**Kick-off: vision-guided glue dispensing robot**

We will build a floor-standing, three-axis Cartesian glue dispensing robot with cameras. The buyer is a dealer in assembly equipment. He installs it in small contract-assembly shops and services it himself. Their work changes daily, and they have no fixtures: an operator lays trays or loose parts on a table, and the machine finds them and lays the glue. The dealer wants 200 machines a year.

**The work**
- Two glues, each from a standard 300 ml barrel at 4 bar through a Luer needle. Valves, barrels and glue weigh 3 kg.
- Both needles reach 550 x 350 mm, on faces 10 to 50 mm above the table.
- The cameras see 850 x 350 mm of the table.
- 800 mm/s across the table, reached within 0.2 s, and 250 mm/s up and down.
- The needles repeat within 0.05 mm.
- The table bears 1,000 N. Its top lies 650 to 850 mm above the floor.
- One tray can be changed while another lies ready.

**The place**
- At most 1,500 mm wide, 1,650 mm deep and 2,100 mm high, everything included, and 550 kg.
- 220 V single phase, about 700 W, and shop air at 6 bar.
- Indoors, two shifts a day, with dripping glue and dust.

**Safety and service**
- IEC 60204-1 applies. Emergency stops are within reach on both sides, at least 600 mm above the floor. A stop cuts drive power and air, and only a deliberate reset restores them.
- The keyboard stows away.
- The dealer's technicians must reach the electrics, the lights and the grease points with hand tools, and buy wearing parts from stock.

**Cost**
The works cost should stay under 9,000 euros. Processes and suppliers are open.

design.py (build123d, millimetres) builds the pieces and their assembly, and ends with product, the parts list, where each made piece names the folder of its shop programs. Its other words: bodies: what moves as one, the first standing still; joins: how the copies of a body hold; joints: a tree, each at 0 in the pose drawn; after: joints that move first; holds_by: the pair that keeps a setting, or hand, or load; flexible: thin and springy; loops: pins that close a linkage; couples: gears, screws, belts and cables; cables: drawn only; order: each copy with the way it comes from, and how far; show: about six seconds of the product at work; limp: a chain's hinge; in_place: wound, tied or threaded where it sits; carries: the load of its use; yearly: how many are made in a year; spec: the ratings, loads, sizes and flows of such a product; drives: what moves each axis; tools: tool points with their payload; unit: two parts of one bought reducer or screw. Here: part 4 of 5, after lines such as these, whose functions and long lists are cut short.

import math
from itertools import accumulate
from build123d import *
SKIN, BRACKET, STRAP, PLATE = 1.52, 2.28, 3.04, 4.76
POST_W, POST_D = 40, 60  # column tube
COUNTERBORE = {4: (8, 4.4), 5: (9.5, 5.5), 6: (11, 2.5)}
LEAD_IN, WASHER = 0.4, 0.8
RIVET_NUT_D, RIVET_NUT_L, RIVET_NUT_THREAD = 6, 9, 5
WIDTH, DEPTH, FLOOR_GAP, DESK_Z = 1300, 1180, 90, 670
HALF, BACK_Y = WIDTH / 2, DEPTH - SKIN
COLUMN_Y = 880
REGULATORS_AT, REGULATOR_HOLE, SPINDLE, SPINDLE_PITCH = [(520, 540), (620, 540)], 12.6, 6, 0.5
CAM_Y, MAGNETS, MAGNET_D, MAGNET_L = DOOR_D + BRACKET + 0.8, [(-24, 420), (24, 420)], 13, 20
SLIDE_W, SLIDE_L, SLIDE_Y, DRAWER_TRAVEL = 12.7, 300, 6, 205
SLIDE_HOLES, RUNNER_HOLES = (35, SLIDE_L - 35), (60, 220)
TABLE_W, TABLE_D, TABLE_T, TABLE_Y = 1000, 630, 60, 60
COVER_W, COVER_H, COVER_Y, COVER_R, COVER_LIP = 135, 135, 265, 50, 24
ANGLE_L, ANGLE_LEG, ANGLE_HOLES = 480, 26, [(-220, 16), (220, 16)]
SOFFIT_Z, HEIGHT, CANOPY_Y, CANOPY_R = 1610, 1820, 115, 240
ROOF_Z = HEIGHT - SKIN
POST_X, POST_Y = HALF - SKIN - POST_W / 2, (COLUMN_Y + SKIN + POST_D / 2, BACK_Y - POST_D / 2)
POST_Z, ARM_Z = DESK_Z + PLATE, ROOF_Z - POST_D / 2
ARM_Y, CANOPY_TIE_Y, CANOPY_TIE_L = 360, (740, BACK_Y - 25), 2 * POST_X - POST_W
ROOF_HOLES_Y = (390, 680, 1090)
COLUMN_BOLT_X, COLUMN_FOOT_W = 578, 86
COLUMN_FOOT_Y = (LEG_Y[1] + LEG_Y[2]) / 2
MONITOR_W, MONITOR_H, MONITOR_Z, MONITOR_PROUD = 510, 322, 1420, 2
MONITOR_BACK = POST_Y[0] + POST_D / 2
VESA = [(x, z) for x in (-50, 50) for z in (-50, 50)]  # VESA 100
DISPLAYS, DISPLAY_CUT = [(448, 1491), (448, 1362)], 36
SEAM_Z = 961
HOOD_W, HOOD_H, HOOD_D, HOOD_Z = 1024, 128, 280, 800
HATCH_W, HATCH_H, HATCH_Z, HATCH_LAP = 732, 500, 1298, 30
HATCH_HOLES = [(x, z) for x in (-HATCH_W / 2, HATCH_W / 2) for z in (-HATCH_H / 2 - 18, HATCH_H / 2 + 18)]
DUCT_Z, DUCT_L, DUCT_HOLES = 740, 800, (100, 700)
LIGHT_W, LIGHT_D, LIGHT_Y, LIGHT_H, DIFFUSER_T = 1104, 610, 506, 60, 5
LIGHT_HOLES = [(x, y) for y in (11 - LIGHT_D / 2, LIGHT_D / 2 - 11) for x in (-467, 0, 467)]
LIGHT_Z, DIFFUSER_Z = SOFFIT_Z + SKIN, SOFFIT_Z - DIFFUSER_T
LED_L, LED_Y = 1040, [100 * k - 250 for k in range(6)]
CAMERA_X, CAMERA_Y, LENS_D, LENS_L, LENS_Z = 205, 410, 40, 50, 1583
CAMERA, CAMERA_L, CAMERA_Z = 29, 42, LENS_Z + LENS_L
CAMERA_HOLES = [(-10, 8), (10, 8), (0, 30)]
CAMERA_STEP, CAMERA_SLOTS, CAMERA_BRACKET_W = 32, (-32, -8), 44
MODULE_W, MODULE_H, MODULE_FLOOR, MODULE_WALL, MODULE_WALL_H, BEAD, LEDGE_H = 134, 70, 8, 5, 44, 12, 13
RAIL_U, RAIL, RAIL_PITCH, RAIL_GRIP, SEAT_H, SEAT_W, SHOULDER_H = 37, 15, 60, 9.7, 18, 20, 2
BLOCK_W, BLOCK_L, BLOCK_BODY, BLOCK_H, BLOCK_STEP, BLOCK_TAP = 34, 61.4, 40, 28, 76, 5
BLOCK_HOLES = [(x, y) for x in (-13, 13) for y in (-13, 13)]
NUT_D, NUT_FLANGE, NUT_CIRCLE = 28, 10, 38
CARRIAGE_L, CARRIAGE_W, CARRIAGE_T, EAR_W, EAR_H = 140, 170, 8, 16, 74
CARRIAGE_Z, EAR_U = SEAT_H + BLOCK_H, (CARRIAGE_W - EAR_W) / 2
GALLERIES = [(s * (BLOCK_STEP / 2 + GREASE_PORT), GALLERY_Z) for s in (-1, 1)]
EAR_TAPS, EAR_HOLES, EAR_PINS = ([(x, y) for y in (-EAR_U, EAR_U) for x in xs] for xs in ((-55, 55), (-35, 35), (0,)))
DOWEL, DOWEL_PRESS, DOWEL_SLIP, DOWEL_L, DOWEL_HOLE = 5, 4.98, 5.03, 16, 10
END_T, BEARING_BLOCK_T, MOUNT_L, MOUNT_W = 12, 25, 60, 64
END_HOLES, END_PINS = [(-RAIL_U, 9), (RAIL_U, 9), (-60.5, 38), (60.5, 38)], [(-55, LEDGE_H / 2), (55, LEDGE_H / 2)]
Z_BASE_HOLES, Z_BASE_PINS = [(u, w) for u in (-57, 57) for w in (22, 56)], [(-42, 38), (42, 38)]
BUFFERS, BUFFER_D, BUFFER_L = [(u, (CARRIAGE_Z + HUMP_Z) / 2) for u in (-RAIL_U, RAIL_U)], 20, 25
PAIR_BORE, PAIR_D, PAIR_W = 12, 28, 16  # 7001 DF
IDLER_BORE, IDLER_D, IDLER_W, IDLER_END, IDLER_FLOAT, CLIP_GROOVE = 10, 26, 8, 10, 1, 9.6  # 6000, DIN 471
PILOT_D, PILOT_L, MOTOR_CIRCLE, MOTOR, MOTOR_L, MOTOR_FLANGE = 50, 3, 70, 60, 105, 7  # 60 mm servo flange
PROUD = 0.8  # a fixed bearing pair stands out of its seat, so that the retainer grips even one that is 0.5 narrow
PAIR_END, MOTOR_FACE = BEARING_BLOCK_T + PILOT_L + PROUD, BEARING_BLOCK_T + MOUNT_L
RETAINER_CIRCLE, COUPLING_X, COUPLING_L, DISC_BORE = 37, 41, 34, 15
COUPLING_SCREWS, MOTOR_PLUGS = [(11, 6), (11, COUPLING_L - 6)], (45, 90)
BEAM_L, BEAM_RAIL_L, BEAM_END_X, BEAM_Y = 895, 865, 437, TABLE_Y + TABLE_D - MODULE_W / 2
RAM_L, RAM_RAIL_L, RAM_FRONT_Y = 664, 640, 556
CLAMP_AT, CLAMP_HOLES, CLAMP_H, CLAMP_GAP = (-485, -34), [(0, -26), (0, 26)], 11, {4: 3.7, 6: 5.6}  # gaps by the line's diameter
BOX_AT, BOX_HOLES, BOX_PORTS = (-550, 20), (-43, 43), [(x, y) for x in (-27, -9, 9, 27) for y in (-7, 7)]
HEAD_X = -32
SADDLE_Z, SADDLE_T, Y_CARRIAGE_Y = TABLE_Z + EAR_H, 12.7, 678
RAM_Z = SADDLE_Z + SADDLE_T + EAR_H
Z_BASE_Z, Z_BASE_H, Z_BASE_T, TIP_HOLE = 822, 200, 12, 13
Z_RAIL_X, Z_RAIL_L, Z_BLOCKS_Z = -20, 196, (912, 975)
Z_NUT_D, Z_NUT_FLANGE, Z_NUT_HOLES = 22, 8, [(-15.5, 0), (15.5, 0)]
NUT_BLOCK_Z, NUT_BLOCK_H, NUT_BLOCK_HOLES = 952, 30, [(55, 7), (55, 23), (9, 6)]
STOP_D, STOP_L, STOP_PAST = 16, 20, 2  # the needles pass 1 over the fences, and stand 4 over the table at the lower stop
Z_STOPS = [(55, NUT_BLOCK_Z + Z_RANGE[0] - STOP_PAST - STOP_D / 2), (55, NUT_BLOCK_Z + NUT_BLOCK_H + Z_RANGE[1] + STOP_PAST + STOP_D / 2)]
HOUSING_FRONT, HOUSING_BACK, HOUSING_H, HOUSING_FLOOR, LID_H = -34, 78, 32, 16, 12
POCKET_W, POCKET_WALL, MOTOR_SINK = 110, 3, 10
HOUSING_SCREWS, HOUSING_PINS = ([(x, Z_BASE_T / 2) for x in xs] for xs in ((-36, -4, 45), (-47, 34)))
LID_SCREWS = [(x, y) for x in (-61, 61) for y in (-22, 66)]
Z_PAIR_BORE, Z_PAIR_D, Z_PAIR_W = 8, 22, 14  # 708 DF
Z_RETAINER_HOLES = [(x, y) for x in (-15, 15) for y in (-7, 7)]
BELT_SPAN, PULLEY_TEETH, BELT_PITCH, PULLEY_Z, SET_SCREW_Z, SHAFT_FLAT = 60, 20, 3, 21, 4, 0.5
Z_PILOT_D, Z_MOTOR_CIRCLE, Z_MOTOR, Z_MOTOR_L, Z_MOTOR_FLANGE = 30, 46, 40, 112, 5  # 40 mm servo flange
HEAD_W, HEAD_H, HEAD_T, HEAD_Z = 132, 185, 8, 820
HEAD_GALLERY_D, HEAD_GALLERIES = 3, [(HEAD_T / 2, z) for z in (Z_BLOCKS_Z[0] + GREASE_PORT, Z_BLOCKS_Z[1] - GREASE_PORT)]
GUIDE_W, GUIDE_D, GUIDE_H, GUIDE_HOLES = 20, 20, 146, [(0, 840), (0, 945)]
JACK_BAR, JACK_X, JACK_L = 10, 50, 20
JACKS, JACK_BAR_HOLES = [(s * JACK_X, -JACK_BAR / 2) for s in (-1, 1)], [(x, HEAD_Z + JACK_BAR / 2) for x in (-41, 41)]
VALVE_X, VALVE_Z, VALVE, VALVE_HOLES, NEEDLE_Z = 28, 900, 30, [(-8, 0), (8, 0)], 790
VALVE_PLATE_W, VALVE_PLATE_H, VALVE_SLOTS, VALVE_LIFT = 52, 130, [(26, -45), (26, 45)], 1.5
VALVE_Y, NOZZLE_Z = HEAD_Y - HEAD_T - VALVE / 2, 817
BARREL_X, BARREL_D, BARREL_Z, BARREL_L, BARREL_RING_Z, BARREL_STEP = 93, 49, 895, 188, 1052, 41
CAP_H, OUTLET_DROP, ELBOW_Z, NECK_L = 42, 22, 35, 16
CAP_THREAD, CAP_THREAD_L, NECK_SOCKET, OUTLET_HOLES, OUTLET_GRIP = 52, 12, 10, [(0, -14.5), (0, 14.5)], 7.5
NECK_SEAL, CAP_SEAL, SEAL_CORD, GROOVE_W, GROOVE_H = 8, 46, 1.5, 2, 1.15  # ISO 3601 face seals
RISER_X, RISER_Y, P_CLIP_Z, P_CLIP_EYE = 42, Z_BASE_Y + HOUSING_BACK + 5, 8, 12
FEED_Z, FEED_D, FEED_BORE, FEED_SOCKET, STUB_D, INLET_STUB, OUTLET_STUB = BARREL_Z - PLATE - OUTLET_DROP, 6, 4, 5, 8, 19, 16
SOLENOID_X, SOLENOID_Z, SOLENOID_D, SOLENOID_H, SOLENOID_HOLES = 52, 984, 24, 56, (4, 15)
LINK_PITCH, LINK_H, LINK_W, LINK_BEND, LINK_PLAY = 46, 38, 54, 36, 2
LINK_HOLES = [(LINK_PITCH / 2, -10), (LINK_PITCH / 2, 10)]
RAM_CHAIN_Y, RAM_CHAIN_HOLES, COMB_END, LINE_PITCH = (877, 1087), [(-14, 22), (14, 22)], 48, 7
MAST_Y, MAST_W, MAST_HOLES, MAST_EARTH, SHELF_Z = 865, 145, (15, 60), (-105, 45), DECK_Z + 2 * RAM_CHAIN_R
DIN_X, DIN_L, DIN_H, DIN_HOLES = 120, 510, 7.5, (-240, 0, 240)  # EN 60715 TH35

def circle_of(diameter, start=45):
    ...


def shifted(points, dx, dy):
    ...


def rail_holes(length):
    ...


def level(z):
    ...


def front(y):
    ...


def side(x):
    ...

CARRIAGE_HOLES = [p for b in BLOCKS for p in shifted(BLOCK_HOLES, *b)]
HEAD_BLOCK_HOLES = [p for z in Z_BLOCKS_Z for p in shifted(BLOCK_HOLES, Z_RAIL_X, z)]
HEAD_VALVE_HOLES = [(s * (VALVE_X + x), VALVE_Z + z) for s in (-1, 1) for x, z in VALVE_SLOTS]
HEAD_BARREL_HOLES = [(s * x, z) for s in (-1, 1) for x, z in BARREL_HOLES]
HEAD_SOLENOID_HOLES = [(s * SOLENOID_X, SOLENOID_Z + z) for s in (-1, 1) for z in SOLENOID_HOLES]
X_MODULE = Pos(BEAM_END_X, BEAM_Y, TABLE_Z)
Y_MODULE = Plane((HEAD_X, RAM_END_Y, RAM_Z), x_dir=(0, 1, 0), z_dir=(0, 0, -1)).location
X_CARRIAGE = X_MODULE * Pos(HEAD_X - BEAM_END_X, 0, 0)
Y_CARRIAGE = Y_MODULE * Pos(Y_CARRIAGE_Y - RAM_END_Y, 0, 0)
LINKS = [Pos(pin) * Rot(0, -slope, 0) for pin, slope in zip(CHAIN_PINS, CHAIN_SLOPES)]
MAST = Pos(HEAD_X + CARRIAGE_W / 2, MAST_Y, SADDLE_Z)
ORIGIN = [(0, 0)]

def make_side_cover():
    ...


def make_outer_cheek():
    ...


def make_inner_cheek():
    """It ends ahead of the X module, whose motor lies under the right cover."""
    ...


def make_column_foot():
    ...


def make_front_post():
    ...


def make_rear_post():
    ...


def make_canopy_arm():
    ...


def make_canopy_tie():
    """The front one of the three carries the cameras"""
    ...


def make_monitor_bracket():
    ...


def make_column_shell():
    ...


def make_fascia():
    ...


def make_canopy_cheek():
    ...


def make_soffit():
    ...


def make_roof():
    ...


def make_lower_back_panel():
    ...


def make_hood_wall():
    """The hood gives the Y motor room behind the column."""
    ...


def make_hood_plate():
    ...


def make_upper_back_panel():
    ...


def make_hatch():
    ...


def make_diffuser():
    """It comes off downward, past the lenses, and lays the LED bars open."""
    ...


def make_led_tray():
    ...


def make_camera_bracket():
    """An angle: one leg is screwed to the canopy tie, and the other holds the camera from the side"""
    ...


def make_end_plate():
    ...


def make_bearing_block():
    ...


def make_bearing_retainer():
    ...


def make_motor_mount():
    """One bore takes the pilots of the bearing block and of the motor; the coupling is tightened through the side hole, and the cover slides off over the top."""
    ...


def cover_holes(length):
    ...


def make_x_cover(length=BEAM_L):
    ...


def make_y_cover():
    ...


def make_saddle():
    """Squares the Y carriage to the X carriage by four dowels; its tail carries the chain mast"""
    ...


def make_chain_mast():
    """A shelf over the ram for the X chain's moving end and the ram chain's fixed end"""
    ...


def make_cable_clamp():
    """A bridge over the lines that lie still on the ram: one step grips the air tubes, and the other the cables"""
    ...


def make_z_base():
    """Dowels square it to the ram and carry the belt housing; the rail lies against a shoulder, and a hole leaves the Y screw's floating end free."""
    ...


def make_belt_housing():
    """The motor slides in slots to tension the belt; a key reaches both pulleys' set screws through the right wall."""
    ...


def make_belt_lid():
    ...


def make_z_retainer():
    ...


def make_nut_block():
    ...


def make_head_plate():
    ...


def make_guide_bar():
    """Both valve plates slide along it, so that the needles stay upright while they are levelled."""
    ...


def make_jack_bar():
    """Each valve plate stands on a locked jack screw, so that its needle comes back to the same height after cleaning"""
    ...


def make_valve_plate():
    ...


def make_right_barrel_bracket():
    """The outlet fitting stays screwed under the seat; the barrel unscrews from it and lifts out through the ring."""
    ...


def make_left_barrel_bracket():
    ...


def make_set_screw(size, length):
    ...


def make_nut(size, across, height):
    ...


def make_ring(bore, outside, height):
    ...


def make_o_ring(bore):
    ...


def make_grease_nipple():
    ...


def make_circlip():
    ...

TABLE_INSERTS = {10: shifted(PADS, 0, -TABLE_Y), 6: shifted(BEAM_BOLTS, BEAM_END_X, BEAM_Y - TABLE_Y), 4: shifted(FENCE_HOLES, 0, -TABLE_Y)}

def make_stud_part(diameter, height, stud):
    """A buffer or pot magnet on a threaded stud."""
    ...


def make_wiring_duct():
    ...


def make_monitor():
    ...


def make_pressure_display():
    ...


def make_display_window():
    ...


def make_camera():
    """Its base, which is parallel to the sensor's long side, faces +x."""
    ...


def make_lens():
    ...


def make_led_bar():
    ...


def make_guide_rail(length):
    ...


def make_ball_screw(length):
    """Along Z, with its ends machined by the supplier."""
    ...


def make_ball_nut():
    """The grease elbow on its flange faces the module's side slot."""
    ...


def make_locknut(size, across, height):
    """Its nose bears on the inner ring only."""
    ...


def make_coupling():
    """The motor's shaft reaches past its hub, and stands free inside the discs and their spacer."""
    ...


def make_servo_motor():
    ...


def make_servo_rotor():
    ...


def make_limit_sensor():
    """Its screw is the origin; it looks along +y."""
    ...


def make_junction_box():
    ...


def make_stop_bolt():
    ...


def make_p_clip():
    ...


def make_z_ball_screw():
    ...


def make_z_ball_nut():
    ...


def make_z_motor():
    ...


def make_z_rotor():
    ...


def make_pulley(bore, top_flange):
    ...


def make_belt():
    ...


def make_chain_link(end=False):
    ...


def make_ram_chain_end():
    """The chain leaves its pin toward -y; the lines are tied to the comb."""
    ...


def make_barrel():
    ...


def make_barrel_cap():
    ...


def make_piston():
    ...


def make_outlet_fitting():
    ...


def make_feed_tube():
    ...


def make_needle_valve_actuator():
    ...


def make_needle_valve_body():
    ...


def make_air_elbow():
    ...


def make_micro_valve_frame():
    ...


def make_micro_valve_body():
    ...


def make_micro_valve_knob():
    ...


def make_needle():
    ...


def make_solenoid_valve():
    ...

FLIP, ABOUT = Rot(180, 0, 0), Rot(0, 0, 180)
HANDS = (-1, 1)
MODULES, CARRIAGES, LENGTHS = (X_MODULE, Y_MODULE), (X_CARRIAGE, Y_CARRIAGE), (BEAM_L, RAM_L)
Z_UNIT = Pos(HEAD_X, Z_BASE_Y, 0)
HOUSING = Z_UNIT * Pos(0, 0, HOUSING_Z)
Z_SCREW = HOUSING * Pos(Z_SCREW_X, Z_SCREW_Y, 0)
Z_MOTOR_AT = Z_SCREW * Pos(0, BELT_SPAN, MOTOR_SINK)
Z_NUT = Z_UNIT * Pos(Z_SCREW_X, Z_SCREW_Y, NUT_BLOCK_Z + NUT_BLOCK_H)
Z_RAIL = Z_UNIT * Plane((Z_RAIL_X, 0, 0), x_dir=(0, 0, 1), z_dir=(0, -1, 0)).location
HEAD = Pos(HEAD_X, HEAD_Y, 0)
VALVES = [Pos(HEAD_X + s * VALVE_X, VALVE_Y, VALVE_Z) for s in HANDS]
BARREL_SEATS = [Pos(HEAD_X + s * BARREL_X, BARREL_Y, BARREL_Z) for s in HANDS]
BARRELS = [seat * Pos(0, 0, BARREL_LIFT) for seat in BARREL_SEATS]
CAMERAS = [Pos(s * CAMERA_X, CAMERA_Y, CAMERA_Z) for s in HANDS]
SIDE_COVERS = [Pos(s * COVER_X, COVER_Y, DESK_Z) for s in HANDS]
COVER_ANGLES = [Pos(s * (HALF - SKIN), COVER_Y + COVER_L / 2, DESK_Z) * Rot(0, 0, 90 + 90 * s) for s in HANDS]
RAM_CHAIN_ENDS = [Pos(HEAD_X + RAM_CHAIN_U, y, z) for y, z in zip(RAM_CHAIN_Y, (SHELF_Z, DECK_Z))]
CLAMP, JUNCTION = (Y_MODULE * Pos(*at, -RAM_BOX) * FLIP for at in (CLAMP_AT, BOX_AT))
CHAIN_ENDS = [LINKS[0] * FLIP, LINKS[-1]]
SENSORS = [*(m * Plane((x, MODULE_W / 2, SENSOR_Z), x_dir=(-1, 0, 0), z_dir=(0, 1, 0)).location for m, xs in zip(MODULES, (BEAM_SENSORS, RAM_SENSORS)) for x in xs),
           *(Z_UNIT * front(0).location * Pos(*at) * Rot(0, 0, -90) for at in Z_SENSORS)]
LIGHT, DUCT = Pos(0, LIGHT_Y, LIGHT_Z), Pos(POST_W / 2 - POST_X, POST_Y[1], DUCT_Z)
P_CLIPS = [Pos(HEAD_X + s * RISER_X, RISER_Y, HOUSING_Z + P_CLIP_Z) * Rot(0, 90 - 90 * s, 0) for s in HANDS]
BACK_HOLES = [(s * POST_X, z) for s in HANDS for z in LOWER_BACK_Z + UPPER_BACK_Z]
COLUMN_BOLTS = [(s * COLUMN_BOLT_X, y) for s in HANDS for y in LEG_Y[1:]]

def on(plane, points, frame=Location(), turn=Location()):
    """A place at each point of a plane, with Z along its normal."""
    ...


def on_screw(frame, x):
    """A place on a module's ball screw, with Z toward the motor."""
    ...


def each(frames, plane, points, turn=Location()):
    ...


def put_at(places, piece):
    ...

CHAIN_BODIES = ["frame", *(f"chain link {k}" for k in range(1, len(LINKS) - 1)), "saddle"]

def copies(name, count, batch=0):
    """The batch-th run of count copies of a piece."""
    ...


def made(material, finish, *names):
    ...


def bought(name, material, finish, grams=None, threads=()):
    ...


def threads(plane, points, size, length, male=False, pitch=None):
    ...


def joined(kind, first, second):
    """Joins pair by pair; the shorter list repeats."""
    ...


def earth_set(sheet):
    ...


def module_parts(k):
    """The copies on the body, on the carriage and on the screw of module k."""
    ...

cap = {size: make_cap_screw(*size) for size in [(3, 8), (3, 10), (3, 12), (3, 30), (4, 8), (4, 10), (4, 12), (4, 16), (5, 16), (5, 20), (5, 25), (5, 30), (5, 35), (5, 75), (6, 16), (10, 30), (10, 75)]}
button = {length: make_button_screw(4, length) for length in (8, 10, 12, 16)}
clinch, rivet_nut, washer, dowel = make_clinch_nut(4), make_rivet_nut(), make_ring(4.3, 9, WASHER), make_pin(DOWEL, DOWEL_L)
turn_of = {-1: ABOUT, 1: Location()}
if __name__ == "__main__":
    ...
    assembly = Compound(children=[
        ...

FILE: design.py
        *put_at([p for c in CARRIAGES for s in HANDS for p in on(front(-CARRIAGE_W / 2), GALLERIES, c * turn_of[-s])] + on(side(-HEAD_W / 2), HEAD_GALLERIES, HEAD, FLIP * Rot(0, 0, 90)), make_grease_nipple()),  # Grease nipple
        *put_at(each(CARRIAGES, level(CARRIAGE_Z + CARRIAGE_T), CARRIAGE_HOLES), cap[4, 12]),  # Block screw

        on_screw(X_MODULE, 0) * make_ball_screw(BEAM_L),  # X ball screw-1
        on_screw(Y_MODULE, 0) * make_ball_screw(RAM_L),  # Y ball screw-1
        *put_at([on_screw(c, -CARRIAGE_L / 2) for c in CARRIAGES], make_ball_nut()),  # Ball nut
        *put_at(each([on_screw(c, -CARRIAGE_L / 2) for c in CARRIAGES], level(-NUT_FLANGE), circle_of(NUT_CIRCLE), FLIP), cap[5, 20]),  # Nut screw
        *put_at(MODULES, make_bearing_block()),  # Bearing block
        *put_at([m * Pos(-length, 0, 0) for m, length in zip(MODULES, LENGTHS)], make_end_plate()),  # End plate
        *put_at([p for m, length in zip(MODULES, LENGTHS) for x in (0, -length) for p in on(side(x - DOWEL_L / 2), END_PINS, m)], dowel),  # Block dowel
        *put_at(each(MODULES, side(BEARING_BLOCK_T - COUNTERBORE[5][1]), END_HOLES), cap[5, 30]),  # Bearing block screw
        *put_at([p for m, length in zip(MODULES, LENGTHS) for p in on(side(COUNTERBORE[5][1] - length - END_T), END_HOLES, m, FLIP)], cap[5, 16]),  # End plate screw
        *put_at([on_screw(m, PAIR_END - PAIR_W) for m in MODULES], make_ring(17.1, PAIR_D, PAIR_W)),  # Fixed bearing outer
        *put_at([on_screw(m, PAIR_END - PAIR_W) for m in MODULES], make_ring(PAIR_BORE, 17, PAIR_W)),  # Fixed bearing inner
        *put_at([on_screw(m, -length - IDLER_END) for m, length in zip(MODULES, LENGTHS)], make_ring(15.7, IDLER_D, IDLER_W)),  # Idler bearing outer
        *put_at([on_screw(m, -length - IDLER_END) for m, length in zip(MODULES, LENGTHS)], make_ring(IDLER_BORE, 15.1, IDLER_W)),  # Idler bearing inner
        *put_at([on_screw(m, -length - IDLER_END) for m, length in zip(MODULES, LENGTHS)], make_circlip()),  # Circlip
        *put_at([on_screw(m, PAIR_END) for m in MODULES], make_locknut(PAIR_BORE, 19, 10)),  # Locknut
        *put_at([on_screw(m, PAIR_END) for m in MODULES], make_bearing_retainer()),  # Bearing retainer
        *put_at(each([on_screw(m, PAIR_END) for m in MODULES], level(STRAP), circle_of(RETAINER_CIRCLE, 0)), cap[3, 10]),  # Retainer screw
        *put_at([on_screw(m, COUPLING_X) for m in MODULES], make_coupling()),  # Coupling
        *put_at(each([on_screw(m, COUPLING_X) for m in MODULES], side(4), COUPLING_SCREWS), cap[3, 12]),  # Coupling screw
        *put_at([m * Pos(BEARING_BLOCK_T, 0, 0) for m in MODULES], make_motor_mount()),  # Motor mount
        *put_at([on_screw(m, MOTOR_FACE) for m in MODULES], make_servo_motor()),  # Servo motor
        *put_at([on_screw(m, MOTOR_FACE) for m in MODULES], make_servo_rotor()),  # Servo rotor
        *put_at(each([on_screw(m, MOTOR_FACE) for m in MODULES], level(MOTOR_FLANGE), circle_of(MOTOR_CIRCLE)), cap[5, 75]),  # Motor screw
        *put_at([p for m, length in zip(MODULES, LENGTHS) for p in on(side(0), BUFFERS, m, FLIP) + on(side(-length), BUFFERS, m)], make_stud_part(BUFFER_D, BUFFER_L, 5)),  # Buffer
        *put_at(on(front(0), Z_STOPS, Z_UNIT), make_stop_bolt()),  # Stop bolt
        *put_at(on(front(0), Z_STOPS, Z_UNIT), make_ring(12, STOP_D, STOP_L)),  # Stop sleeve
        *put_at(SENSORS, make_limit_sensor()),  # Limit sensor
        *put_at(each(SENSORS, level(7), ORIGIN), cap[3, 12]),  # Sensor screw
        X_MODULE * Pos(0, 0, MODULE_H) * make_x_cover(),  # X cover-1
        Y_MODULE * Pos(0, 0, MODULE_H) * make_y_cover(),  # Y cover-1
        *put_at([p for m, length in zip(MODULES, LENGTHS) for p in on(level(MODULE_H), cover_holes(length), m)], button[8]),  # Cover screw
        Pos(HEAD_X, BEAM_Y, SADDLE_Z) * make_saddle(),  # Saddle-1
        *put_at(each(CARRIAGES, level(EAR_H - 10), EAR_PINS), dowel),  # Dowel
        *put_at(on(level(EAR_H + SADDLE_T - COUNTERBORE[5][1]), EAR_TAPS, X_CARRIAGE), cap[5, 16]),  # Saddle screw
        *put_at(on(level(CARRIAGE_Z + COUNTERBORE[5][1]), EAR_HOLES, Y_CARRIAGE, FLIP), cap[5, 35]),  # Ear screw
        MAST * make_chain_mast(),  # Chain mast-1
        *put_at(on(side(PLATE), [(y, SADDLE_T / 2) for y in MAST_HOLES], MAST), cap[5, 16]),  # Mast screw
        *put_at(CHAIN_ENDS, make_chain_link(end=True)),  # Chain end
        *put_at(LINKS[1:-1], make_chain_link()),  # Chain link
        *put_at(each(CHAIN_ENDS, level(3 - LINK_H / 2), LINK_HOLES), button[8]),  # Chain screw
        *put_at(on(level(-LINK_H / 2 - BRACKET), LINK_HOLES, CHAIN_ENDS[0], FLIP), clinch),  # Trough nut
        *put_at(RAM_CHAIN_ENDS, make_ram_chain_end()),  # Ram chain end
        *put_at(each(RAM_CHAIN_ENDS, level(3), RAM_CHAIN_HOLES), button[8]),  # Ram chain screw
        CLAMP * make_cable_clamp(),  # Cable clamp-1
        *put_at(on(level(CLAMP_H), CLAMP_HOLES, CLAMP), cap[4, 16]),  # Clamp screw
        JUNCTION * make_junction_box(),  # Junction box-1
        *put_at(on(level(4), [(x, 0) for x in BOX_HOLES], JUNCTION), cap[4, 10]),  # Junction screw
        Z_UNIT * Pos(0, 0, Z_BASE_Z) * make_z_base(),  # Z base-1
        *put_at(on(side(-RAM_L - END_T - DOWEL_L / 2), Z_BASE_PINS, Y_MODULE) + on(level(-DOWEL_L / 2), HOUSING_PINS, HOUSING), dowel),  # Z dowel
        *put_at(on(front(COUNTERBORE[5][1]), [(u, RAM_Z - w) for u, w in Z_BASE_HOLES], Z_UNIT), cap[5, 16]),  # Z base screw
        Z_RAIL * Pos(Z_BASE_Z + Z_BASE_H / 2, 0, 0) * make_guide_rail(Z_RAIL_L),  # Z guide rail-1
        *put_at(on(level(RAIL_GRIP), [(Z_BASE_Z + Z_BASE_H / 2 + z, 0) for z in rail_holes(Z_RAIL_L)], Z_RAIL), cap[4, 16]),  # Z rail screw
        HOUSING * make_belt_housing(),  # Belt housing-1
        *put_at(on(level(HOUSING_FLOOR), HOUSING_SCREWS, HOUSING), cap[5, 25]),  # Housing screw
        HOUSING * Pos(0, 0, HOUSING_H) * make_belt_lid(),  # Belt lid-1
        *put_at(on(level(HOUSING_H + LID_H - COUNTERBORE[4][1]), LID_SCREWS, HOUSING), cap[4, 16]),  # Lid screw
        Z_SCREW * make_z_ball_screw(),  # Z ball screw-1
        Z_SCREW * Pos(0, 0, -PROUD) * make_ring(13.1, Z_PAIR_D, Z_PAIR_W),  # Z bearing outer-1
        Z_SCREW * Pos(0, 0, -PROUD) * make_ring(Z_PAIR_BORE, 13, Z_PAIR_W),  # Z bearing inner-1
        Z_SCREW * Pos(0, 0, Z_PAIR_W - PROUD) * make_locknut(Z_PAIR_BORE, 13, 6.5),  # Z locknut-1
        Z_SCREW * Pos(0, 0, -PROUD - PLATE) * make_z_retainer(),  # Z retainer-1
        *put_at(on(level(-PROUD - PLATE), Z_RETAINER_HOLES, Z_SCREW, FLIP), cap[3, 12]),  # Z retainer screw
        Z_MOTOR_AT * make_z_motor(),  # Z motor-1
        Z_MOTOR_AT * make_z_rotor(),  # Z rotor-1
        *put_at(on(level(HOUSING_FLOOR - MOTOR_SINK), circle_of(Z_MOTOR_CIRCLE), Z_MOTOR_AT), washer),  # Z motor washer
        *put_at(on(level(-Z_MOTOR_FLANGE), circle_of(Z_MOTOR_CIRCLE), Z_MOTOR_AT, FLIP), cap[4, 16]),  # Z motor screw
        *put_at(on(level(HOUSING_FLOOR - MOTOR_SINK + WASHER), circle_of(Z_MOTOR_CIRCLE), Z_MOTOR_AT), make_nut(4, 7, 3.2)),  # Z motor nut
        *put_at(P_CLIPS, make_p_clip()),  # P clip
        *put_at(each(P_CLIPS, front(-3), [(P_CLIP_EYE, 0)], FLIP), button[8]),  # P clip screw
        Z_SCREW * Pos(0, 0, PULLEY_Z) * make_pulley(6, top_flange=True),  # Screw pulley-1
        Z_SCREW * Pos(0, BELT_SPAN, PULLEY_Z) * make_pulley(8, top_flange=False),  # Motor pulley-1
        *put_at([Z_SCREW * Pos(r - SHAFT_FLAT + 6, y, PULLEY_Z + SET_SCREW_Z) * Rot(0, 90, 0) for r, y in ((3, 0), (4, BELT_SPAN))], make_set_screw(3, 6)),  # Set screw
        Z_SCREW * Pos(0, 0, PULLEY_Z + 7.5) * make_belt(),  # Belt-1
        Z_NUT * make_z_ball_nut(),  # Z ball nut-1
        *put_at(on(level(Z_NUT_FLANGE), Z_NUT_HOLES, Z_NUT), cap[4, 16]),  # Z nut screw
        Z_NUT * Pos(0, 0, -NUT_BLOCK_H) * make_nut_block(),  # Nut block-1
        HEAD * Pos(0, 0, HEAD_Z) * make_head_plate(),  # Head plate-1
        *put_at(on(front(COUNTERBORE[4][1]), HEAD_BLOCK_HOLES, HEAD), cap[4, 8]),  # Head screw
        *put_at(on(front(COUNTERBORE[4][1]), shifted(NUT_BLOCK_HOLES, 0, NUT_BLOCK_Z), HEAD), cap[4, 12]),  # Nut block screw
        HEAD * Pos(0, 0, HEAD_Z) * make_guide_bar(),  # Guide bar-1
        *put_at(on(front(-9), GUIDE_HOLES, HEAD), cap[4, 16]),  # Guide bar screw
        HEAD * Pos(0, 0, HEAD_Z) * make_jack_bar(),  # Jack bar-1
        *put_at(on(front(-JACK_BAR), JACK_BAR_HOLES, HEAD), button[16]),  # Jack bar screw
        *put_at(on(level(VALVE_Z - VALVE_PLATE_H / 2 - JACK_L), JACKS, HEAD, FLIP), make_set_screw(4, JACK_L)),  # Jack screw
        *put_at(on(level(HEAD_Z), JACKS, HEAD, FLIP), make_nut(4, 7, 2)),  # Jack locknut
        *put_at([v * Pos(0, VALVE / 2 + HEAD_T, 0) * Rot(0, 90 - 90 * s, 0) for s, v in zip(HANDS, VALVES)], make_valve_plate()),  # Valve plate
        *put_at(on(front(-HEAD_T), HEAD_VALVE_HOLES, HEAD), washer),  # Valve plate washer
        *put_at(on(front(-HEAD_T - WASHER), HEAD_VALVE_HOLES, HEAD), cap[4, 16]),  # Valve plate screw
        *put_at(each(VALVES, front(VALVE / 2 + HEAD_T - COUNTERBORE[4][1]), VALVE_HOLES, FLIP), cap[4, 10]),  # Valve screw
        VALVES[0] * make_needle_valve_actuator(),  # Needle valve actuator-1
        VALVES[0] * make_needle_valve_body(),  # Needle valve body-1
        VALVES[0] * Pos(0, -VALVE / 2, ELBOW_Z) * make_air_elbow(),  # Air elbow-1
        VALVES[1] * make_micro_valve_frame(),  # Micro valve frame-1
        VALVES[1] * make_micro_valve_body(),  # Micro valve body-1
        VALVES[1] * make_micro_valve_knob(),  # Micro valve knob-1
        *put_at(each(VALVES, level(NOZZLE_Z - VALVE_Z), ORIGIN), make_needle()),  # Needle
        BARREL_SEATS[0] * make_left_barrel_bracket(),  # Left barrel bracket-1
        BARREL_SEATS[1] * make_right_barrel_bracket(),  # Right barrel bracket-1
        *put_at(on(front(COUNTERBORE[4][1]), HEAD_BARREL_HOLES, HEAD), cap[4, 8]),  # Barrel bracket screw
        *put_at(BARRELS, make_barrel()),  # Barrel
        *put_at(each(BARRELS, level(BARREL_L - 50), ORIGIN), make_piston()),  # Piston
        *put_at(each(BARRELS, level(BARREL_L), ORIGIN), make_barrel_cap()),  # Barrel cap
        *put_at(each(BARRELS, level(BARREL_L + GROOVE_H / 2), ORIGIN), make_o_ring(CAP_SEAL)),  # Cap seal
        *put_at([b * Pos(0, 0, -PLATE) * turn_of[-s] for s, b in zip(HANDS, BARREL_SEATS)], make_outlet_fitting()),  # Outlet fitting
        *put_at(each(BARREL_SEATS, level(-PLATE - OUTLET_GRIP), OUTLET_HOLES, FLIP), cap[3, 12]),  # Outlet screw
        *put_at(each(BARRELS, level(-NECK_L - GROOVE_H / 2), ORIGIN), make_o_ring(NECK_SEAL)),  # Neck seal
        *put_at([b * Pos(-s * OUTLET_STUB, 0, FEED_Z - BARREL_Z) * Rot(0, 90 + 90 * s, 0) for s, b in zip(HANDS, BARREL_SEATS)], make_feed_tube()),  # Feed tube
        *put_at([HEAD * Pos(s * SOLENOID_X, 0, SOLENOID_Z) for s in HANDS], make_solenoid_valve()),  # Solenoid valve
        *put_at(on(front(-SOLENOID_D), HEAD_SOLENOID_HOLES, HEAD), cap[3, 30]),  # Solenoid screw
        *put_at([Pos(s * COLUMN_BOLT_X, COLUMN_FOOT_Y, DESK_Z) * turn_of[s] for s in HANDS], make_column_foot()),  # Column foot
        *put_at([Pos(s * POST_X, POST_Y[0], POST_Z) for s in HANDS], make_front_post()),  # Front post
        *put_at([Pos(s * POST_X, POST_Y[1], POST_Z) for s in HANDS], make_rear_post()),  # Rear post
        *put_at([Pos(s * POST_X, ARM_Y, ARM_Z) for s in HANDS], make_canopy_arm()),  # Canopy arm
        *put_at([Pos(0, y, ARM_Z) for y in (*CANOPY_TIE_Y, CAMERA_Y + CAMERA_STEP + PLATE + POST_W / 2)], make_canopy_tie()),  # Canopy tie
        Pos(0, MONITOR_BACK, MONITOR_Z) * make_monitor_bracket(),  # Monitor bracket-1
        Pos(0, COLUMN_Y, DESK_Z) * make_column_shell(),  # Column shell-1
        Pos(0, CANOPY_Y, SOFFIT_Z) * make_soffit(),  # Soffit-1
        Pos(0, CANOPY_Y, SOFFIT_Z) * make_fascia(),  # Fascia-1
        *put_at([Pos(s * (HALF - SKIN / 2), COLUMN_Y, SOFFIT_Z) for s in HANDS], make_canopy_cheek()),  # Canopy cheek
        *put_at(on(level(POST_Z), COLUMN_BOLTS), make_ring(10.5, 20, 2)),  # Column washer
        *put_at(on(level(POST_Z + 2), COLUMN_BOLTS), cap[10, 30]),  # Column bolt
        Pos(0, LIGHT_Y, DIFFUSER_Z) * make_diffuser(),  # Diffuser-1
        LIGHT * make_led_tray(),  # LED tray-1
        *put_at([LIGHT * Pos(0, y, LIGHT_H) for y in LED_Y], make_led_bar()),  # LED bar
        *put_at(on(level(SKIN), LIGHT_HOLES, LIGHT), clinch),  # Light nut
        *put_at(on(level(DIFFUSER_Z - LIGHT_Z), LIGHT_HOLES, LIGHT, FLIP), washer),  # Light washer
        *put_at(on(level(DIFFUSER_Z - LIGHT_Z - WASHER), LIGHT_HOLES, LIGHT, FLIP), button[12]),  # Light screw
        *put_at(CAMERAS, make_camera_bracket()),  # Camera bracket
        *put_at(each(CAMERAS, front(CAMERA_STEP), [(x, ARM_Z - CAMERA_Z) for x in CAMERA_SLOTS]), button[16]),  # Camera bracket screw
        *put_at(each(CAMERAS, front(CAMERA_STEP + PLATE), [(x, ARM_Z - CAMERA_Z) for x in CAMERA_SLOTS]), rivet_nut),  # Tie rivet nut
        *put_at(CAMERAS, make_camera()),  # Camera
        *put_at(each(CAMERAS, side(CAMERA / 2 + PLATE), CAMERA_HOLES), cap[3, 8]),  # Camera screw
        *put_at(each(CAMERAS, level(-LENS_L), ORIGIN), make_lens()),  # Lens
        Pos(0, COLUMN_Y - MONITOR_PROUD, MONITOR_Z) * make_monitor(),  # Monitor-1
        *put_at(on(front(MONITOR_BACK + BRACKET), shifted(VESA, 0, MONITOR_Z), turn=FLIP), button[10]),  # Monitor screw
        *put_at([Pos(x, COLUMN_Y, z) for x, z in DISPLAYS], make_pressure_display()),  # Pressure display
        *put_at([Pos(x, COLUMN_Y, z) for x, z in DISPLAYS], make_display_window()),  # Display window
        DUCT * make_wiring_duct(),  # Wiring duct-1
        *put_at(on(side(2), [(0, z) for z in DUCT_HOLES], DUCT), button[12]),  # Duct screw
        *put_at(SIDE_COVERS, make_side_cover()),  # Side cover
        *put_at([c * Pos(s * (COVER_W - SKIN) / 2, 0, 0) for s, c in zip(HANDS, SIDE_COVERS)], make_outer_cheek()),  # Outer cheek
        *put_at([c * Pos(s * (SKIN - COVER_W) / 2, 0, 0) for s, c in zip(HANDS, SIDE_COVERS)], make_inner_cheek()),  # Inner cheek
        *put_at(each(COVER_ANGLES, side(BRACKET), ANGLE_HOLES), clinch),  # Side cover nut
        *put_at(each(COVER_ANGLES, side(-SKIN), ANGLE_HOLES, FLIP), button[8]),  # Side cover screw
        Pos(0, CANOPY_Y, ROOF_Z) * make_roof(),  # Roof-1
        *put_at([Pos(s * POST_X, y, HEIGHT) for s in HANDS for y in ROOF_HOLES_Y], button[12]),  # Roof screw
        *put_at([Pos(s * POST_X, y, ROOF_Z) for s in HANDS for y in ROOF_HOLES_Y], rivet_nut),  # Arm rivet nut
        Pos(0, BACK_Y, DESK_Z) * make_lower_back_panel(),  # Lower back panel-1
        Pos(0, DEPTH, HOOD_Z) * make_hood_wall(),  # Hood wall-1
        *put_at([Pos(0, DEPTH, z) for z in (HOOD_Z - SKIN, HOOD_Z + HOOD_H)], make_hood_plate()),  # Hood plate
        Pos(0, BACK_Y, SEAM_Z) * make_upper_back_panel(),  # Upper back panel-1
        *put_at(on(front(DEPTH), BACK_HOLES, turn=FLIP), button[12]),  # Back screw
        *put_at(on(front(BACK_Y), BACK_HOLES, turn=FLIP) + on(side(0), [(0, z) for z in DUCT_HOLES], DUCT), rivet_nut),  # Post rivet nut
        Pos(0, DEPTH, HATCH_Z) * make_hatch(),  # Hatch-1
        *put_at(on(front(BACK_Y), shifted(HATCH_HOLES, 0, HATCH_Z)), clinch),  # Hatch nut
        *put_at(on(front(DEPTH + SKIN), shifted(HATCH_HOLES, 0, HATCH_Z), turn=FLIP), button[8]),  # Hatch screw
    ])

WHITE, GREY, SILVER, BLACK = "#eef0f3 paint", "#b4b8bb paint", "aluminium", "#18181a paint"
GUIDE, SCREW_SET, Z_SCREW_SET = "HGH15CA linear guide, size 15 profile rail with ball blocks", "ball screw 1620 C5, 16 x 20, ends machined", "ball screw 1205 C5, 12 x 5, end machined"
SERVO, Z_SERVO = "AC servo motor 400 W 220 V 1.27 N m 3000 rpm with 17 bit encoder", "AC servo motor 100 W 220 V 0.32 N m 3000 rpm with 17 bit encoder and 24 V brake 0.32 N m"
NEEDLE_VALVE, MICRO_VALVE, BARREL_SET = "pneumatic needle dispensing valve, 6 bar", "pneumatic micro dispensing valve with stroke adjuster, 6 bar", "dispensing barrel 300 ml with piston and screwed air cap, 6 bar"
STOP_BUTTON, PUSH_BUTTON = "emergency stop button 22 mm, latching, two NC contacts, 24 V", "push button 22 mm with spring return, 24 V"
MAIN_SWITCH, REGULATOR = "rotary main switch, two poles, 250 V 16 A", "precision air regulator 0.05 to 6 bar with adjusting knob"
# Screws in the axes, the head, the hinges and the lock go in with thread lock; the bearing retainers' take 0.25 N m
FASTENERS = {
    "ISO4762 M3x8": ["Board screw", "Camera screw"], "ISO4762 M3x10": ["Retainer screw"], "ISO4762 M3x12": ["Sensor screw", "Coupling screw", "Z retainer screw", "Outlet screw"], "ISO4762 M3x30": ["Solenoid screw"],
    "ISO4762 M4x8": ["Head screw", "Barrel bracket screw"], "ISO4762 M4x10": ["Junction screw", "Valve screw"], "ISO4762 M4x12": ["Block screw", "Nut block screw"],
    "ISO4762 M4x16": ["X rail screw", "Y rail screw", "Z rail screw", "Lid screw", "Z nut screw", "Guide bar screw", "Valve plate screw", "Clamp screw", "Z motor screw"],
    "ISO4762 M5x16": ["End plate screw", "Saddle screw", "Mast screw", "Z base screw"], "ISO4762 M5x20": ["Nut screw"], "ISO4762 M5x25": ["Housing screw"], "ISO4762 M5x30": ["Bearing block screw"],
    "ISO4762 M5x35": ["Ear screw"], "ISO4762 M5x75": ["Motor screw"], "ISO4762 M6x16": ["Beam bolt"], "ISO4762 M10x30": ["Column bolt"], "ISO4762 M10x75": ["Table bolt"],
    "ISO7380 M4x10": ["Unit screw", "Monitor screw", "Slide bar screw"], "ISO7380 M4x16": ["Camera bracket screw", "Jack bar screw"],
    "ISO7380 M4x12": ["Light screw", "Service screw", "Plate screw", "Duct screw", "Roof screw", "Back screw", "Slide screw"],
    "ISO7380 M4x8": ["Thread-locked runner screw", "Air unit screw", "Floor screw", "Fence screw", "Cover screw", "Chain screw", "Side cover screw", "Hatch screw", "Cam screw", "P clip screw", "Ram chain screw"],
    "ISO4032 M4": ["Z motor nut"], "ISO4035 M4": ["Magnet locknut", "Jack locknut"], "NYLON M4": ["Light washer"],
    "ISO4032 M5": ["Earth nut"], "ISO4035 M16": ["Foot nut"], "ISO7089 M10": ["Column washer", "Table washer"], "ISO2338 5x16": ["Dowel", "Block dowel", "Z dowel"],
    "CLINCH M4": ["Air unit nut", "Light nut", "Side cover nut", "Hatch nut", "Unit nut", "Trough nut", "Mullion nut"], "CLINCH M5": ["Hinge nut"], "STANDOFF M3x10": ["Standoff"], "STUD M5x16": ["Earth stud"],
    "ISO4026 M3x6": ["Set screw"], "ISO4026 M4x20": ["Jack screw"], "ISO7089 M4": ["Cam washer", "Z motor washer", "Valve plate washer"], "BEARING 6000": ["Idler bearing outer", "Idler bearing inner"]}
(_, X_SLIDER, X_SHAFT), (Y_BODY, Y_SLIDER, Y_SHAFT) = module_parts(0), module_parts(1)
CHAIN = ["Chain end-1", *copies("Chain link", len(LINKS) - 2), "Chain end-2"]
DIN_UNITS = ["Motion terminal-1", "Signal row-1", "Safety relay-1", *copies("Contactor", 2), "Power supply-1", "Breaker-1", "Terminal row-1"]
SIDE_PANELS, CAM_PARTS = ["Left side panel-1", "Right side panel-1"], ["Lock cam-1", "Cam washer-1", "Cam screw-1"]
BUTTONS = {"left stop": "Stop mushroom-1", "right stop": "Stop mushroom-2", **{f"key {k}": f"Button cap-{k}" for k in (1, 2, 3)}, "reset key": "Reset cap-1"}

product = {
    "name": "Vision glue dispensing robot, three Cartesian axes, floor-standing",
    "yearly": 200,
    "pieces": {
        **made("mild steel S235", WHITE, "Base plate", "Foot bush", "Leg", "Side rail", "Short rail", "Cross rail", "Rear rail", "Tie", "Table bearer", "Table pad", "Bolt sleeve", "Column bush",
               "Column foot", "Front post", "Rear post", "Canopy arm", "Canopy tie"),
        **made("steel DC01", WHITE, "Chain trough", "Trough end", "Trough outlet", "Cover angle", "Desk top", "Left side panel", "Right side panel", "Recess liner", "Door sill", "Door jamb", "Mullion", "Slide hanger", "Left door",
               "Right door", "Drawer front", "Drawer tray", "Service panel", "Monitor bracket", "Column shell", "Soffit", "Fascia", "Canopy cheek", "Side cover", "Outer cheek", "Inner cheek", "Roof"),
        **made("steel DC01", GREY, "Lower back panel", "Hood wall", "Hood plate", "Upper back panel", "Hatch"),
        **made("aluminium 6063-T6", SILVER, "X beam", "Y ram"),
        **made("aluminium 6061-T6", SILVER, "Carriage", "Bearing block", "Saddle", "Z base", "Belt housing", "Nut block", "Head plate", "Guide bar", "Valve plate", "Jack bar", "Slide bar"),
        **made("aluminium 6061-T6", BLACK, "Motor mount", "Belt lid"),
        **made("aluminium 6061-T6", "black anodised aluminium", "End plate"),
        **made("aluminium 5052-H32", SILVER, "X cover", "Y cover", "Chain mast", "LED tray", "Left barrel bracket", "Right barrel bracket", "Camera bracket"),
        **made("stainless steel 304", "stainless steel", "Bearing retainer", "Z retainer"),
        **made("acetal (POM)", "white plastic", "Table fence", "Cable clamp"),
        **made("acrylic", "white plastic", "Diffuser"),
        **made("galvanised steel DX51D", "zinc steel", "Electrical plate"),
        **made("FR4", "green plastic", "Output board"),
        **{name: {"bought": standard} for standard, names in FASTENERS.items() for name in names},
        **{f"{name} rivet nut": bought("knurled flush rivet nut M4 for a 6 hole", "cold-heading steel C10C", "zinc steel", None, threads(level(-RIVET_NUT_L), ORIGIN, 4, RIVET_NUT_THREAD))
           for name in ("Frame", "Post", "Arm", "Tie")},
        **{name: bought(f"ORING {bore}x{SEAL_CORD}", "rubber FKM", "black rubber") for name, bore in (("Neck seal", NECK_SEAL), ("Cap seal", CAP_SEAL))},
        "Grease nipple": bought("flush grease nipple M5", "free-cutting steel 11SMnPb30", "zinc steel", None, threads(Plane.XY, ORIGIN, 5, -5, True)),
        "Stop bolt": bought("stop bolt M8 with a bonded urethane sleeve 16 x 20", "alloy steel 42CrMo4", "blackened steel", None, threads(Plane.XY, ORIGIN, 8, -11, True)),
        "Stop sleeve": bought("stop bolt M8 with a bonded urethane sleeve 16 x 20", "TPU", "#c9a227 plastic"),
        "P clip": bought("nylon P clip for an 8 mm bundle", "PA6", "black plastic"),
        "Levelling foot": bought("levelling foot 90 x M16 with rubber pad", "mild steel S235", "chrome", 620, threads(level(62), ORIGIN, 16, 78, True)),
        "Foot pad": bought("levelling foot 90 x M16 with rubber pad", "rubber NBR", "#e8801c rubber", 65),
        "Hinge screw": bought("stepped screw M5 with a shoulder 8 x 6", "stainless steel 304", "stainless steel", None, threads(Plane.XY, ORIGIN, 5, -6, True)),
        "Hinge washer": bought("nylon thrust washer 8.2 x 15 x 3", "PA6", "white plastic"),
        "Door lock": bought("clip-in flush cabinet lock with handle and key barrel", "zinc", "chrome", 150),
        "Lock barrel": bought("clip-in flush cabinet lock with handle and key barrel", "zinc", "blackened steel", 30, threads(front(CAM_Y + 2.8), ORIGIN, 4, 9.8)),
        "Lock cam": bought("straight cam 35 for cabinet locks", "steel DC01", "zinc steel"),
        "Door magnet": bought("AlNiCo deep pot magnet 13 x 20 with M4 stud, 12 N", "mild steel S235", "zinc steel", 20, threads(Plane.XY, ORIGIN, 4, -8, True)),
        "Drawer pull": bought("clip-in flush pull 118 x 54", "ABS", "black plastic", 30),
        "Drawer slide": bought("ball-bearing drawer slide 35 x 12.7 x 300 with hold-in detent, 25 kg", "steel DC01", "zinc steel", 190, threads(side(SLIDE_W), [(y, 0) for y in SLIDE_HOLES], 4, -4.5)),
        "Drawer runner": bought("ball-bearing drawer slide 35 x 12.7 x 300 with hold-in detent, 25 kg", "steel DC01", "zinc steel", 110, threads(side(0), [(y, 0) for y in RUNNER_HOLES], 4, 8.1)),
        "Keyboard": bought("USB keyboard with touchpad", "ABS", "black plastic", 480),
        "Filter fan": bought("clip-in filter fan 24 V 3 W for a 92 cut-out", "ABS V0", "light grey plastic", 190),
        "Grommet": bought("split membrane grommet for a 40 hole, nine ways", "rubber EPDM", "black rubber"),
        "Gland": bought("cable gland M20 x 1.5", "PA6", "black plastic", 9, threads(Plane.XY, ORIGIN, 20, -9, True, 1.5)),
        "Gland nut": bought("gland locknut M20 x 1.5", "PA6", "black plastic", 2, threads(Plane.XY, ORIGIN, 20, 5, False, 1.5)),
        "Emergency stop button": bought(STOP_BUTTON, "PA6", "yellow plastic", 40, threads(Plane.XY, ORIGIN, 22, -12, True, 1)),
        "Stop mushroom": bought(STOP_BUTTON, "PA6", "red plastic", 15),
        "Push button": bought(PUSH_BUTTON, "PA6", "black plastic", 32, threads(Plane.XY, ORIGIN, 22, -12, True, 1)),
        "Button cap": bought(PUSH_BUTTON, "PA6", "green plastic", 3),
        "Reset cap": bought(PUSH_BUTTON, "PA6", "blue plastic", 3),
        "Main switch": bought(MAIN_SWITCH, "PA6 V0", "yellow plastic", 85, threads(Plane.XY, ORIGIN, 22, -12, True, 1)),
        "Switch handle": bought(MAIN_SWITCH, "PA6 V0", "red plastic", 25),

        "Button ring": bought("fixing ring M22 x 1", "PA6", "black plastic", 2, threads(Plane.XY, ORIGIN, 22, 6, False, 1)),
        "Regulator": bought(REGULATOR, "aluminium A380", SILVER, 130, threads(level(-SKIN), ORIGIN, 12, 10, True, 1) + threads(level(10 - SKIN), ORIGIN, SPINDLE, -20, False, SPINDLE_PITCH)),
        "Regulator knob": bought(REGULATOR, "acetal (POM)", "black plastic", 15, threads(level(-4), ORIGIN, SPINDLE, 19, True, SPINDLE_PITCH)),
        "Regulator nut": bought("panel nut M12 x 1", "free-cutting steel 11SMnPb30", "zinc steel", None, threads(Plane.XY, ORIGIN, 12, 5, False, 1)),
        "Air unit": bought("air filter regulator with gauge and bracket, 10 bar", "aluminium A380", "light grey paint", 320),
        "Dump valve": bought("solenoid dump valve 3/2, 24 V 2 W, on a manifold with three outlets", "aluminium A380", SILVER, 210),
        "Computer": bought("six-slot industrial PC 220 V 150 W, 8 GB, with four-axis motion card and two PoE ports", "steel DC01", "dark grey paint", 7000),
        "Servo drive": bought("AC servo driver 220 V, to 400 W, 2.8 A, 8.4 A peak", "PC-ABS V0", "dark grey plastic", 900),
        "Mains filter": bought("mains filter 250 V 10 A", "steel DC01", "zinc steel", 260),
        "Earth washer": bought("toothed lock washer DIN 6798 A 5.3", "spring steel", "zinc steel"),
        "DIN rail": bought(f"DIN rail TH35 x 7.5, {DIN_L} long", "galvanised steel DX51D", "zinc steel"),
        "Motion terminal": bought("terminal module of the motion card, 24 V, isolated inputs", "PA6 V0", "green plastic", 220),
        "Safety relay": bought("two-channel safety relay 24 V 2 W with monitored reset, three safety contacts and a signal contact", "PA6 V0", "yellow plastic", 180),
        "Contactor": bought("contactor 250 V 18 A with mirror contact, coil 24 V", "PA6 V0", "grey plastic", 350),
        "Power supply": bought("power supply 220 V to 24 V 6.5 A, 150 W", "aluminium 5052-H32", SILVER, 600),
        "Breaker": bought("leakage circuit breaker 250 V C10, 30 mA", "PA6 V0", "white plastic", 200),
        "Terminal row": bought("row of terminal blocks 250 V 20 A: three live, three neutral, ten earth, two end stops", "PA6 V0", "grey plastic", 220),
        "Signal row": bought("row of nine terminal blocks for 24 V signals, two end stops", "PA6 V0", "grey plastic", 90),
        "Granite table": bought("granite surface plate 1000 x 630 x 60 with threaded inserts", "granite", "#35343f paint", 111000,
                                threads(level(-TABLE_T), TABLE_INSERTS[10], 10, 22) + threads(Plane.XY, TABLE_INSERTS[6], 6, -15) + threads(Plane.XY, TABLE_INSERTS[4], 4, -10)),
        **{f"{axis} guide rail": bought(GUIDE, "bearing steel 100Cr6", "steel") for axis in "XYZ"},
        "Guide block": bought(GUIDE, "bearing steel 100Cr6", "steel", 180, threads(level(BLOCK_H), BLOCK_HOLES, 4, -BLOCK_TAP)),
        **{f"{axis} ball screw": bought(SCREW_SET, "bearing steel 100Cr6", "steel", None, threads(level(PAIR_END - 2), ORIGIN, PAIR_BORE, COUPLING_X + 1 - PAIR_END, True, 1)) for axis in "XY"},
        "Ball nut": bought(SCREW_SET, "bearing steel 100Cr6", "steel", 230),
        "Z ball screw": bought(Z_SCREW_SET, "bearing steel 100Cr6", "steel", None, threads(level(PULLEY_Z), ORIGIN, Z_PAIR_BORE, -9, True, 1)),
        "Z ball nut": bought(Z_SCREW_SET, "bearing steel 100Cr6", "steel", 100),
        "Fixed bearing outer": bought("sealed angular-contact ball bearing pair 7001 DF, 12 x 28 x 16", "bearing steel 100Cr6", "steel", 32),
        "Fixed bearing inner": bought("sealed angular-contact ball bearing pair 7001 DF, 12 x 28 x 16", "bearing steel 100Cr6", "steel", 14),
        "Z bearing outer": bought("sealed angular-contact ball bearing pair 708 DF, 8 x 22 x 14", "bearing steel 100Cr6", "steel", 17),
        "Z bearing inner": bought("sealed angular-contact ball bearing pair 708 DF, 8 x 22 x 14", "bearing steel 100Cr6", "steel", 8),
        "Circlip": {**bought("circlip DIN 471 10 x 1", "spring steel", "blackened steel"), "flexible": True},
        "Locknut": bought("precision locknut M12 x 1", "steel C45", "blackened steel", None, threads(Plane.XY, ORIGIN, PAIR_BORE, 10, False, 1)),
        "Z locknut": bought("precision locknut M8 x 1", "steel C45", "blackened steel", None, threads(Plane.XY, ORIGIN, Z_PAIR_BORE, 6.5, False, 1)),
        "Coupling": bought(f"double disc coupling 32 x 34 with clamping hubs, bores 10 and 14, discs open to {DISC_BORE}, 4 N m", "aluminium 7075-T6", SILVER, 50, threads(side(-0.5), COUPLING_SCREWS, 3, -10)),
        "Servo motor": bought(SERVO, "aluminium A380", "black paint", 950),
        "Servo rotor": bought(SERVO, "steel C45", "steel", 350),
        "Z motor": bought(Z_SERVO, "aluminium A380", "black paint", 560),
        "Z rotor": bought(Z_SERVO, "steel C45", "steel", 120),
        **{f"{name} pulley": bought(f"timing pulley HTD 3M, 20 teeth, bore {bore}, {flanges}", "aluminium 7075-T6", SILVER, None, threads(side(bore / 2), [(0, SET_SCREW_Z)], 3, 11 - bore / 2))
           for name, bore, flanges in (("Screw", 6, "two flanges"), ("Motor", 8, "no outer flange"))},
        "Belt": bought("timing belt HTD 180-3M, 3 mm pitch, 9 wide", "rubber CR", "black rubber"),
        "Buffer": bought("urethane buffer 20 x 25 with M5 stud", "TPU", "#c9a227 plastic", 13, threads(Plane.XY, ORIGIN, 5, -8, True)),
        "Limit sensor": bought("inductive home and limit switch 24 V, 4 mm range", "PBT-GF30", "black plastic", 15),
        "Junction box": bought("sensor junction box, eight M8 sockets, 24 V 2 A", "PBT-GF30", "dark grey plastic", 85),
        "Chain end": bought("drag chain end bracket with tie comb, 32 x 42, pitch 46", "PA6-GF30", "black plastic"),
        "Chain link": bought("drag chain link 32 x 42, pitch 46, R75", "PA6-GF30", "black plastic"),
        "Ram chain end": bought("drag chain 18 x 57, pitch 30, R63, 15 links, with two end brackets and tie combs", "PA6-GF30", "black plastic"),
        "Needle valve actuator": bought(NEEDLE_VALVE, "aluminium 6061-T6", "#e07a22 paint", 140,
                                        threads(front(VALVE / 2), VALVE_HOLES, 4, 8) + threads(level(-8), ORIGIN, 10, 10) + threads(front(-VALVE / 2), [(0, ELBOW_Z)], 5, -6)),
        "Needle valve body": bought(NEEDLE_VALVE, "stainless steel 304", "stainless steel", 120, threads(level(-8), ORIGIN, 10, 8, True)),
        "Air elbow": bought("push-in elbow M5 for 4 mm tube", "PBT-GF30", "white plastic", 5, threads(front(0), ORIGIN, 5, -5, True)),
        "Micro valve frame": bought(MICRO_VALVE, "aluminium 6061-T6", "black paint", 120, threads(front(VALVE / 2), VALVE_HOLES, 4, 8)),
        "Micro valve body": bought(MICRO_VALVE, "stainless steel 304", "stainless steel", 190, threads(level(85), ORIGIN, 6, 10, True)),
        "Micro valve knob": bought(MICRO_VALVE, "aluminium 6061-T6", "#d8432a paint", 10, threads(level(85), ORIGIN, 6, 12)),
        "Needle": bought("dispensing needle 18 G with Luer hub", "stainless steel 304", "stainless steel", 1),
        "Barrel": bought(BARREL_SET, "PP", "#e6e2ee plastic", None, threads(Plane.XY, ORIGIN, 14, -NECK_L, True, 1.5) + threads(level(BARREL_L), ORIGIN, CAP_THREAD, -CAP_THREAD_L, True, 2)),
        "Piston": bought(BARREL_SET, "HDPE", "white plastic"),
        "Barrel cap": bought(BARREL_SET, "PP", "#e6e2ee plastic", None, threads(Plane.XY, ORIGIN, CAP_THREAD, -CAP_THREAD_L, False, 2)),
        "Outlet fitting": bought("flanged barrel outlet elbow M14 x 1.5 with O-ring seat, for 6 mm tube", "stainless steel 304", "stainless steel", 90, threads(Plane.XY, ORIGIN, 14, -NECK_SOCKET, False, 1.5)),
        "Feed tube": bought("soft polyurethane tube 6 x 4, 8 bar", "TPU", "white plastic"),
        "Solenoid valve": bought("pilot solenoid valve 5/2, 24 V 2 W", "PBT-GF30", "#1f2f9a plastic", 45),
        "LED bar": bought("LED light bar 24 V 10 W, 1040 long, with thermal tape", "aluminium 5052-H32", "white paint", 60),
        "Camera": bought("GigE camera 12 megapixels, 1.1 inch sensor, PoE 3 W, C-mount", "aluminium A380", "black paint", 80,
                         threads(side(CAMERA / 2), CAMERA_HOLES, 3, -4.5) + threads(Plane.XY, ORIGIN, 25.4, 5.5, False, 0.794)),
        "Lens": bought("C-mount lens 16 mm", "aluminium 6061-T6", "#4a4660 paint", 120, threads(level(LENS_L), ORIGIN, 25.4, 4, True, 0.794)),
        "Monitor": bought("22 inch monitor 220 V 25 W, VESA 100", "ABS V0", "#1b2650 plastic", 3200, threads(front(MONITOR_BACK - COLUMN_Y + MONITOR_PROUD), VESA, 4, 10)),
        "Pressure display": bought("digital pressure switch 24 V with clip-in panel frame", "PBT-GF30", "white plastic", 40),
        "Display window": bought("digital pressure switch 24 V with clip-in panel frame", "PC", "#2a1416 plastic", 1),
        "Wiring duct": bought("slotted wiring duct 40 x 50", "PVC", "#6f7590 plastic"),
    },
    "bodies": {
        "frame": ["Base plate-1"],
        "saddle": [*X_SLIDER, *Y_SLIDER, "Saddle-1", "Chain mast-1", "Chain end-2", "Ram chain end-1", *copies("Dowel", 4), *copies("Saddle screw", 4), *copies("Ear screw", 4),
                   *copies("Mast screw", 2), *copies("Chain screw", 2, 1), *copies("Ram chain screw", 2), *earth_set("Chain mast-1")],
        "ram": [*Y_BODY, "Ram chain end-2", *copies("Ram chain screw", 2, 1), "Cable clamp-1", *copies("Clamp screw", 2), *copies("Z dowel", 4), "Limit sensor-8", "Sensor screw-8",
                "Junction box-1", *copies("Junction screw", 2), "Z base-1", *copies("Z base screw", 4), "Z guide rail-1",
                *copies("Z rail screw", 4), "Limit sensor-7", "Sensor screw-7", "Belt housing-1", *copies("Housing screw", 3), "Belt lid-1", *copies("Lid screw", 4),
                "Z bearing outer-1", "Z retainer-1", *copies("Z retainer screw", 4), "Z motor-1", "Belt-1",
                *(c for name in ("Stop bolt", "Stop sleeve", "P clip", "P clip screw") for c in copies(name, 2)), *(c for name in ("screw", "washer", "nut") for c in copies(f"Z motor {name}", 4))],
        "head": ["Head plate-1", *copies("Grease nipple", 2, 4), *copies("Guide block", 2, 4), *copies("Head screw", 8), "Nut block-1", "Z ball nut-1", *copies("Nut block screw", 3), "Guide bar-1", "Needle valve actuator-1",
                 "Needle valve body-1", "Air elbow-1", "Micro valve frame-1", "Micro valve body-1", "Micro valve knob-1", "Left barrel bracket-1", "Right barrel bracket-1", "Jack bar-1",
                *(c for name in ("Jack bar screw", "Jack screw", "Jack locknut", "Neck seal", "Cap seal") for c in copies(name, 2)),
                 *(c for name in ("Z nut screw", "Guide bar screw", "Valve plate", "Needle", "Barrel", "Piston", "Barrel cap", "Outlet fitting", "Feed tube", "Solenoid valve") for c in copies(name, 2)),
                 *(c for name in ("Valve plate screw", "Valve plate washer", "Valve screw", "Barrel bracket screw", "Solenoid screw", "Outlet screw") for c in copies(name, 4))],
        "X shaft": X_SHAFT,
        "Y shaft": Y_SHAFT,
        "Z shaft": ["Z ball screw-1", "Z bearing inner-1", "Z locknut-1", "Screw pulley-1", "Set screw-1"],
        "Z motor shaft": ["Z rotor-1", "Motor pulley-1", "Set screw-2"],
        "left door": ["Left door-1", *earth_set("Left door-1")],
        "right door": ["Right door-1", "Door lock-1", *earth_set("Right door-1")],
        "cam": ["Lock barrel-1", *CAM_PARTS],
        "drawer": ["Drawer tray-1", "Drawer front-1", "Drawer pull-1", "Keyboard-1", *copies("Drawer runner", 2), *copies("Thread-locked runner screw", 4)],
        **{body: [cap] for body, cap in BUTTONS.items()},
        "main switch": ["Switch handle-1"],
        **{f"regulator {k}": [f"Regulator knob-{k}"] for k in (1, 2)},
        **{body: [link] for body, link in zip(CHAIN_BODIES[1:-1], CHAIN[1:-1])},
    },
    "joins": [
        # MIG fillets on the frames; TIG stitches on the skins, ground flush where they show
        *joined("weld", [*copies("Foot bush", 4), *copies("Leg", 6), "Recess liner-1", "Door sill-1", "Desk top-1", *SIDE_PANELS], "Base plate-1"),
        *joined("weld", copies("Side rail", 2), copies("Leg", 2) + copies("Leg", 2, 2)), *joined("weld", copies("Short rail", 2), copies("Leg", 2, 1) + copies("Leg", 2, 2)),
        *joined("weld", "Tie-1", copies("Leg", 2, 2)), *joined("weld", "Tie-2", copies("Leg", 2, 2)), *joined("weld", "Tie-3", copies("Leg", 2, 1)),
        *joined("weld", "Cross rail-1", copies("Leg", 2) + copies("Side rail", 2, 1)), *joined("weld", "Rear rail-1", [*copies("Leg", 2, 1), *copies("Short rail", 2, 1), "Desk top-1"]),
        *joined("weld", "Cross rail-2", [*copies("Leg", 2, 2), *copies("Side rail", 2, 1), *copies("Short rail", 2, 1), "Chain trough-1"]),
        *(j for k in range(2) for j in joined("weld", f"Table bearer-{k + 1}", copies("Side rail", 2, 1) + copies("Table pad", 2, k) + copies("Bolt sleeve", 2, k))),
        *joined("weld", copies("Column bush", 4), ["Cross rail-2", "Rear rail-1"]), *joined("weld", ["Trough end-1", "Trough outlet-1"], "Chain trough-1"),
        *joined("weld", "Recess liner-1", [*copies("Door jamb", 2), *copies("Slide hanger", 2), "Mullion-1", "Door sill-1", "Desk top-1"]), *joined("weld", "Mullion-1", "Door sill-1"),
        *joined("weld", "Desk top-1", SIDE_PANELS + copies("Cover angle", 2)), *joined("weld", "Drawer front-1", "Drawer tray-1"),
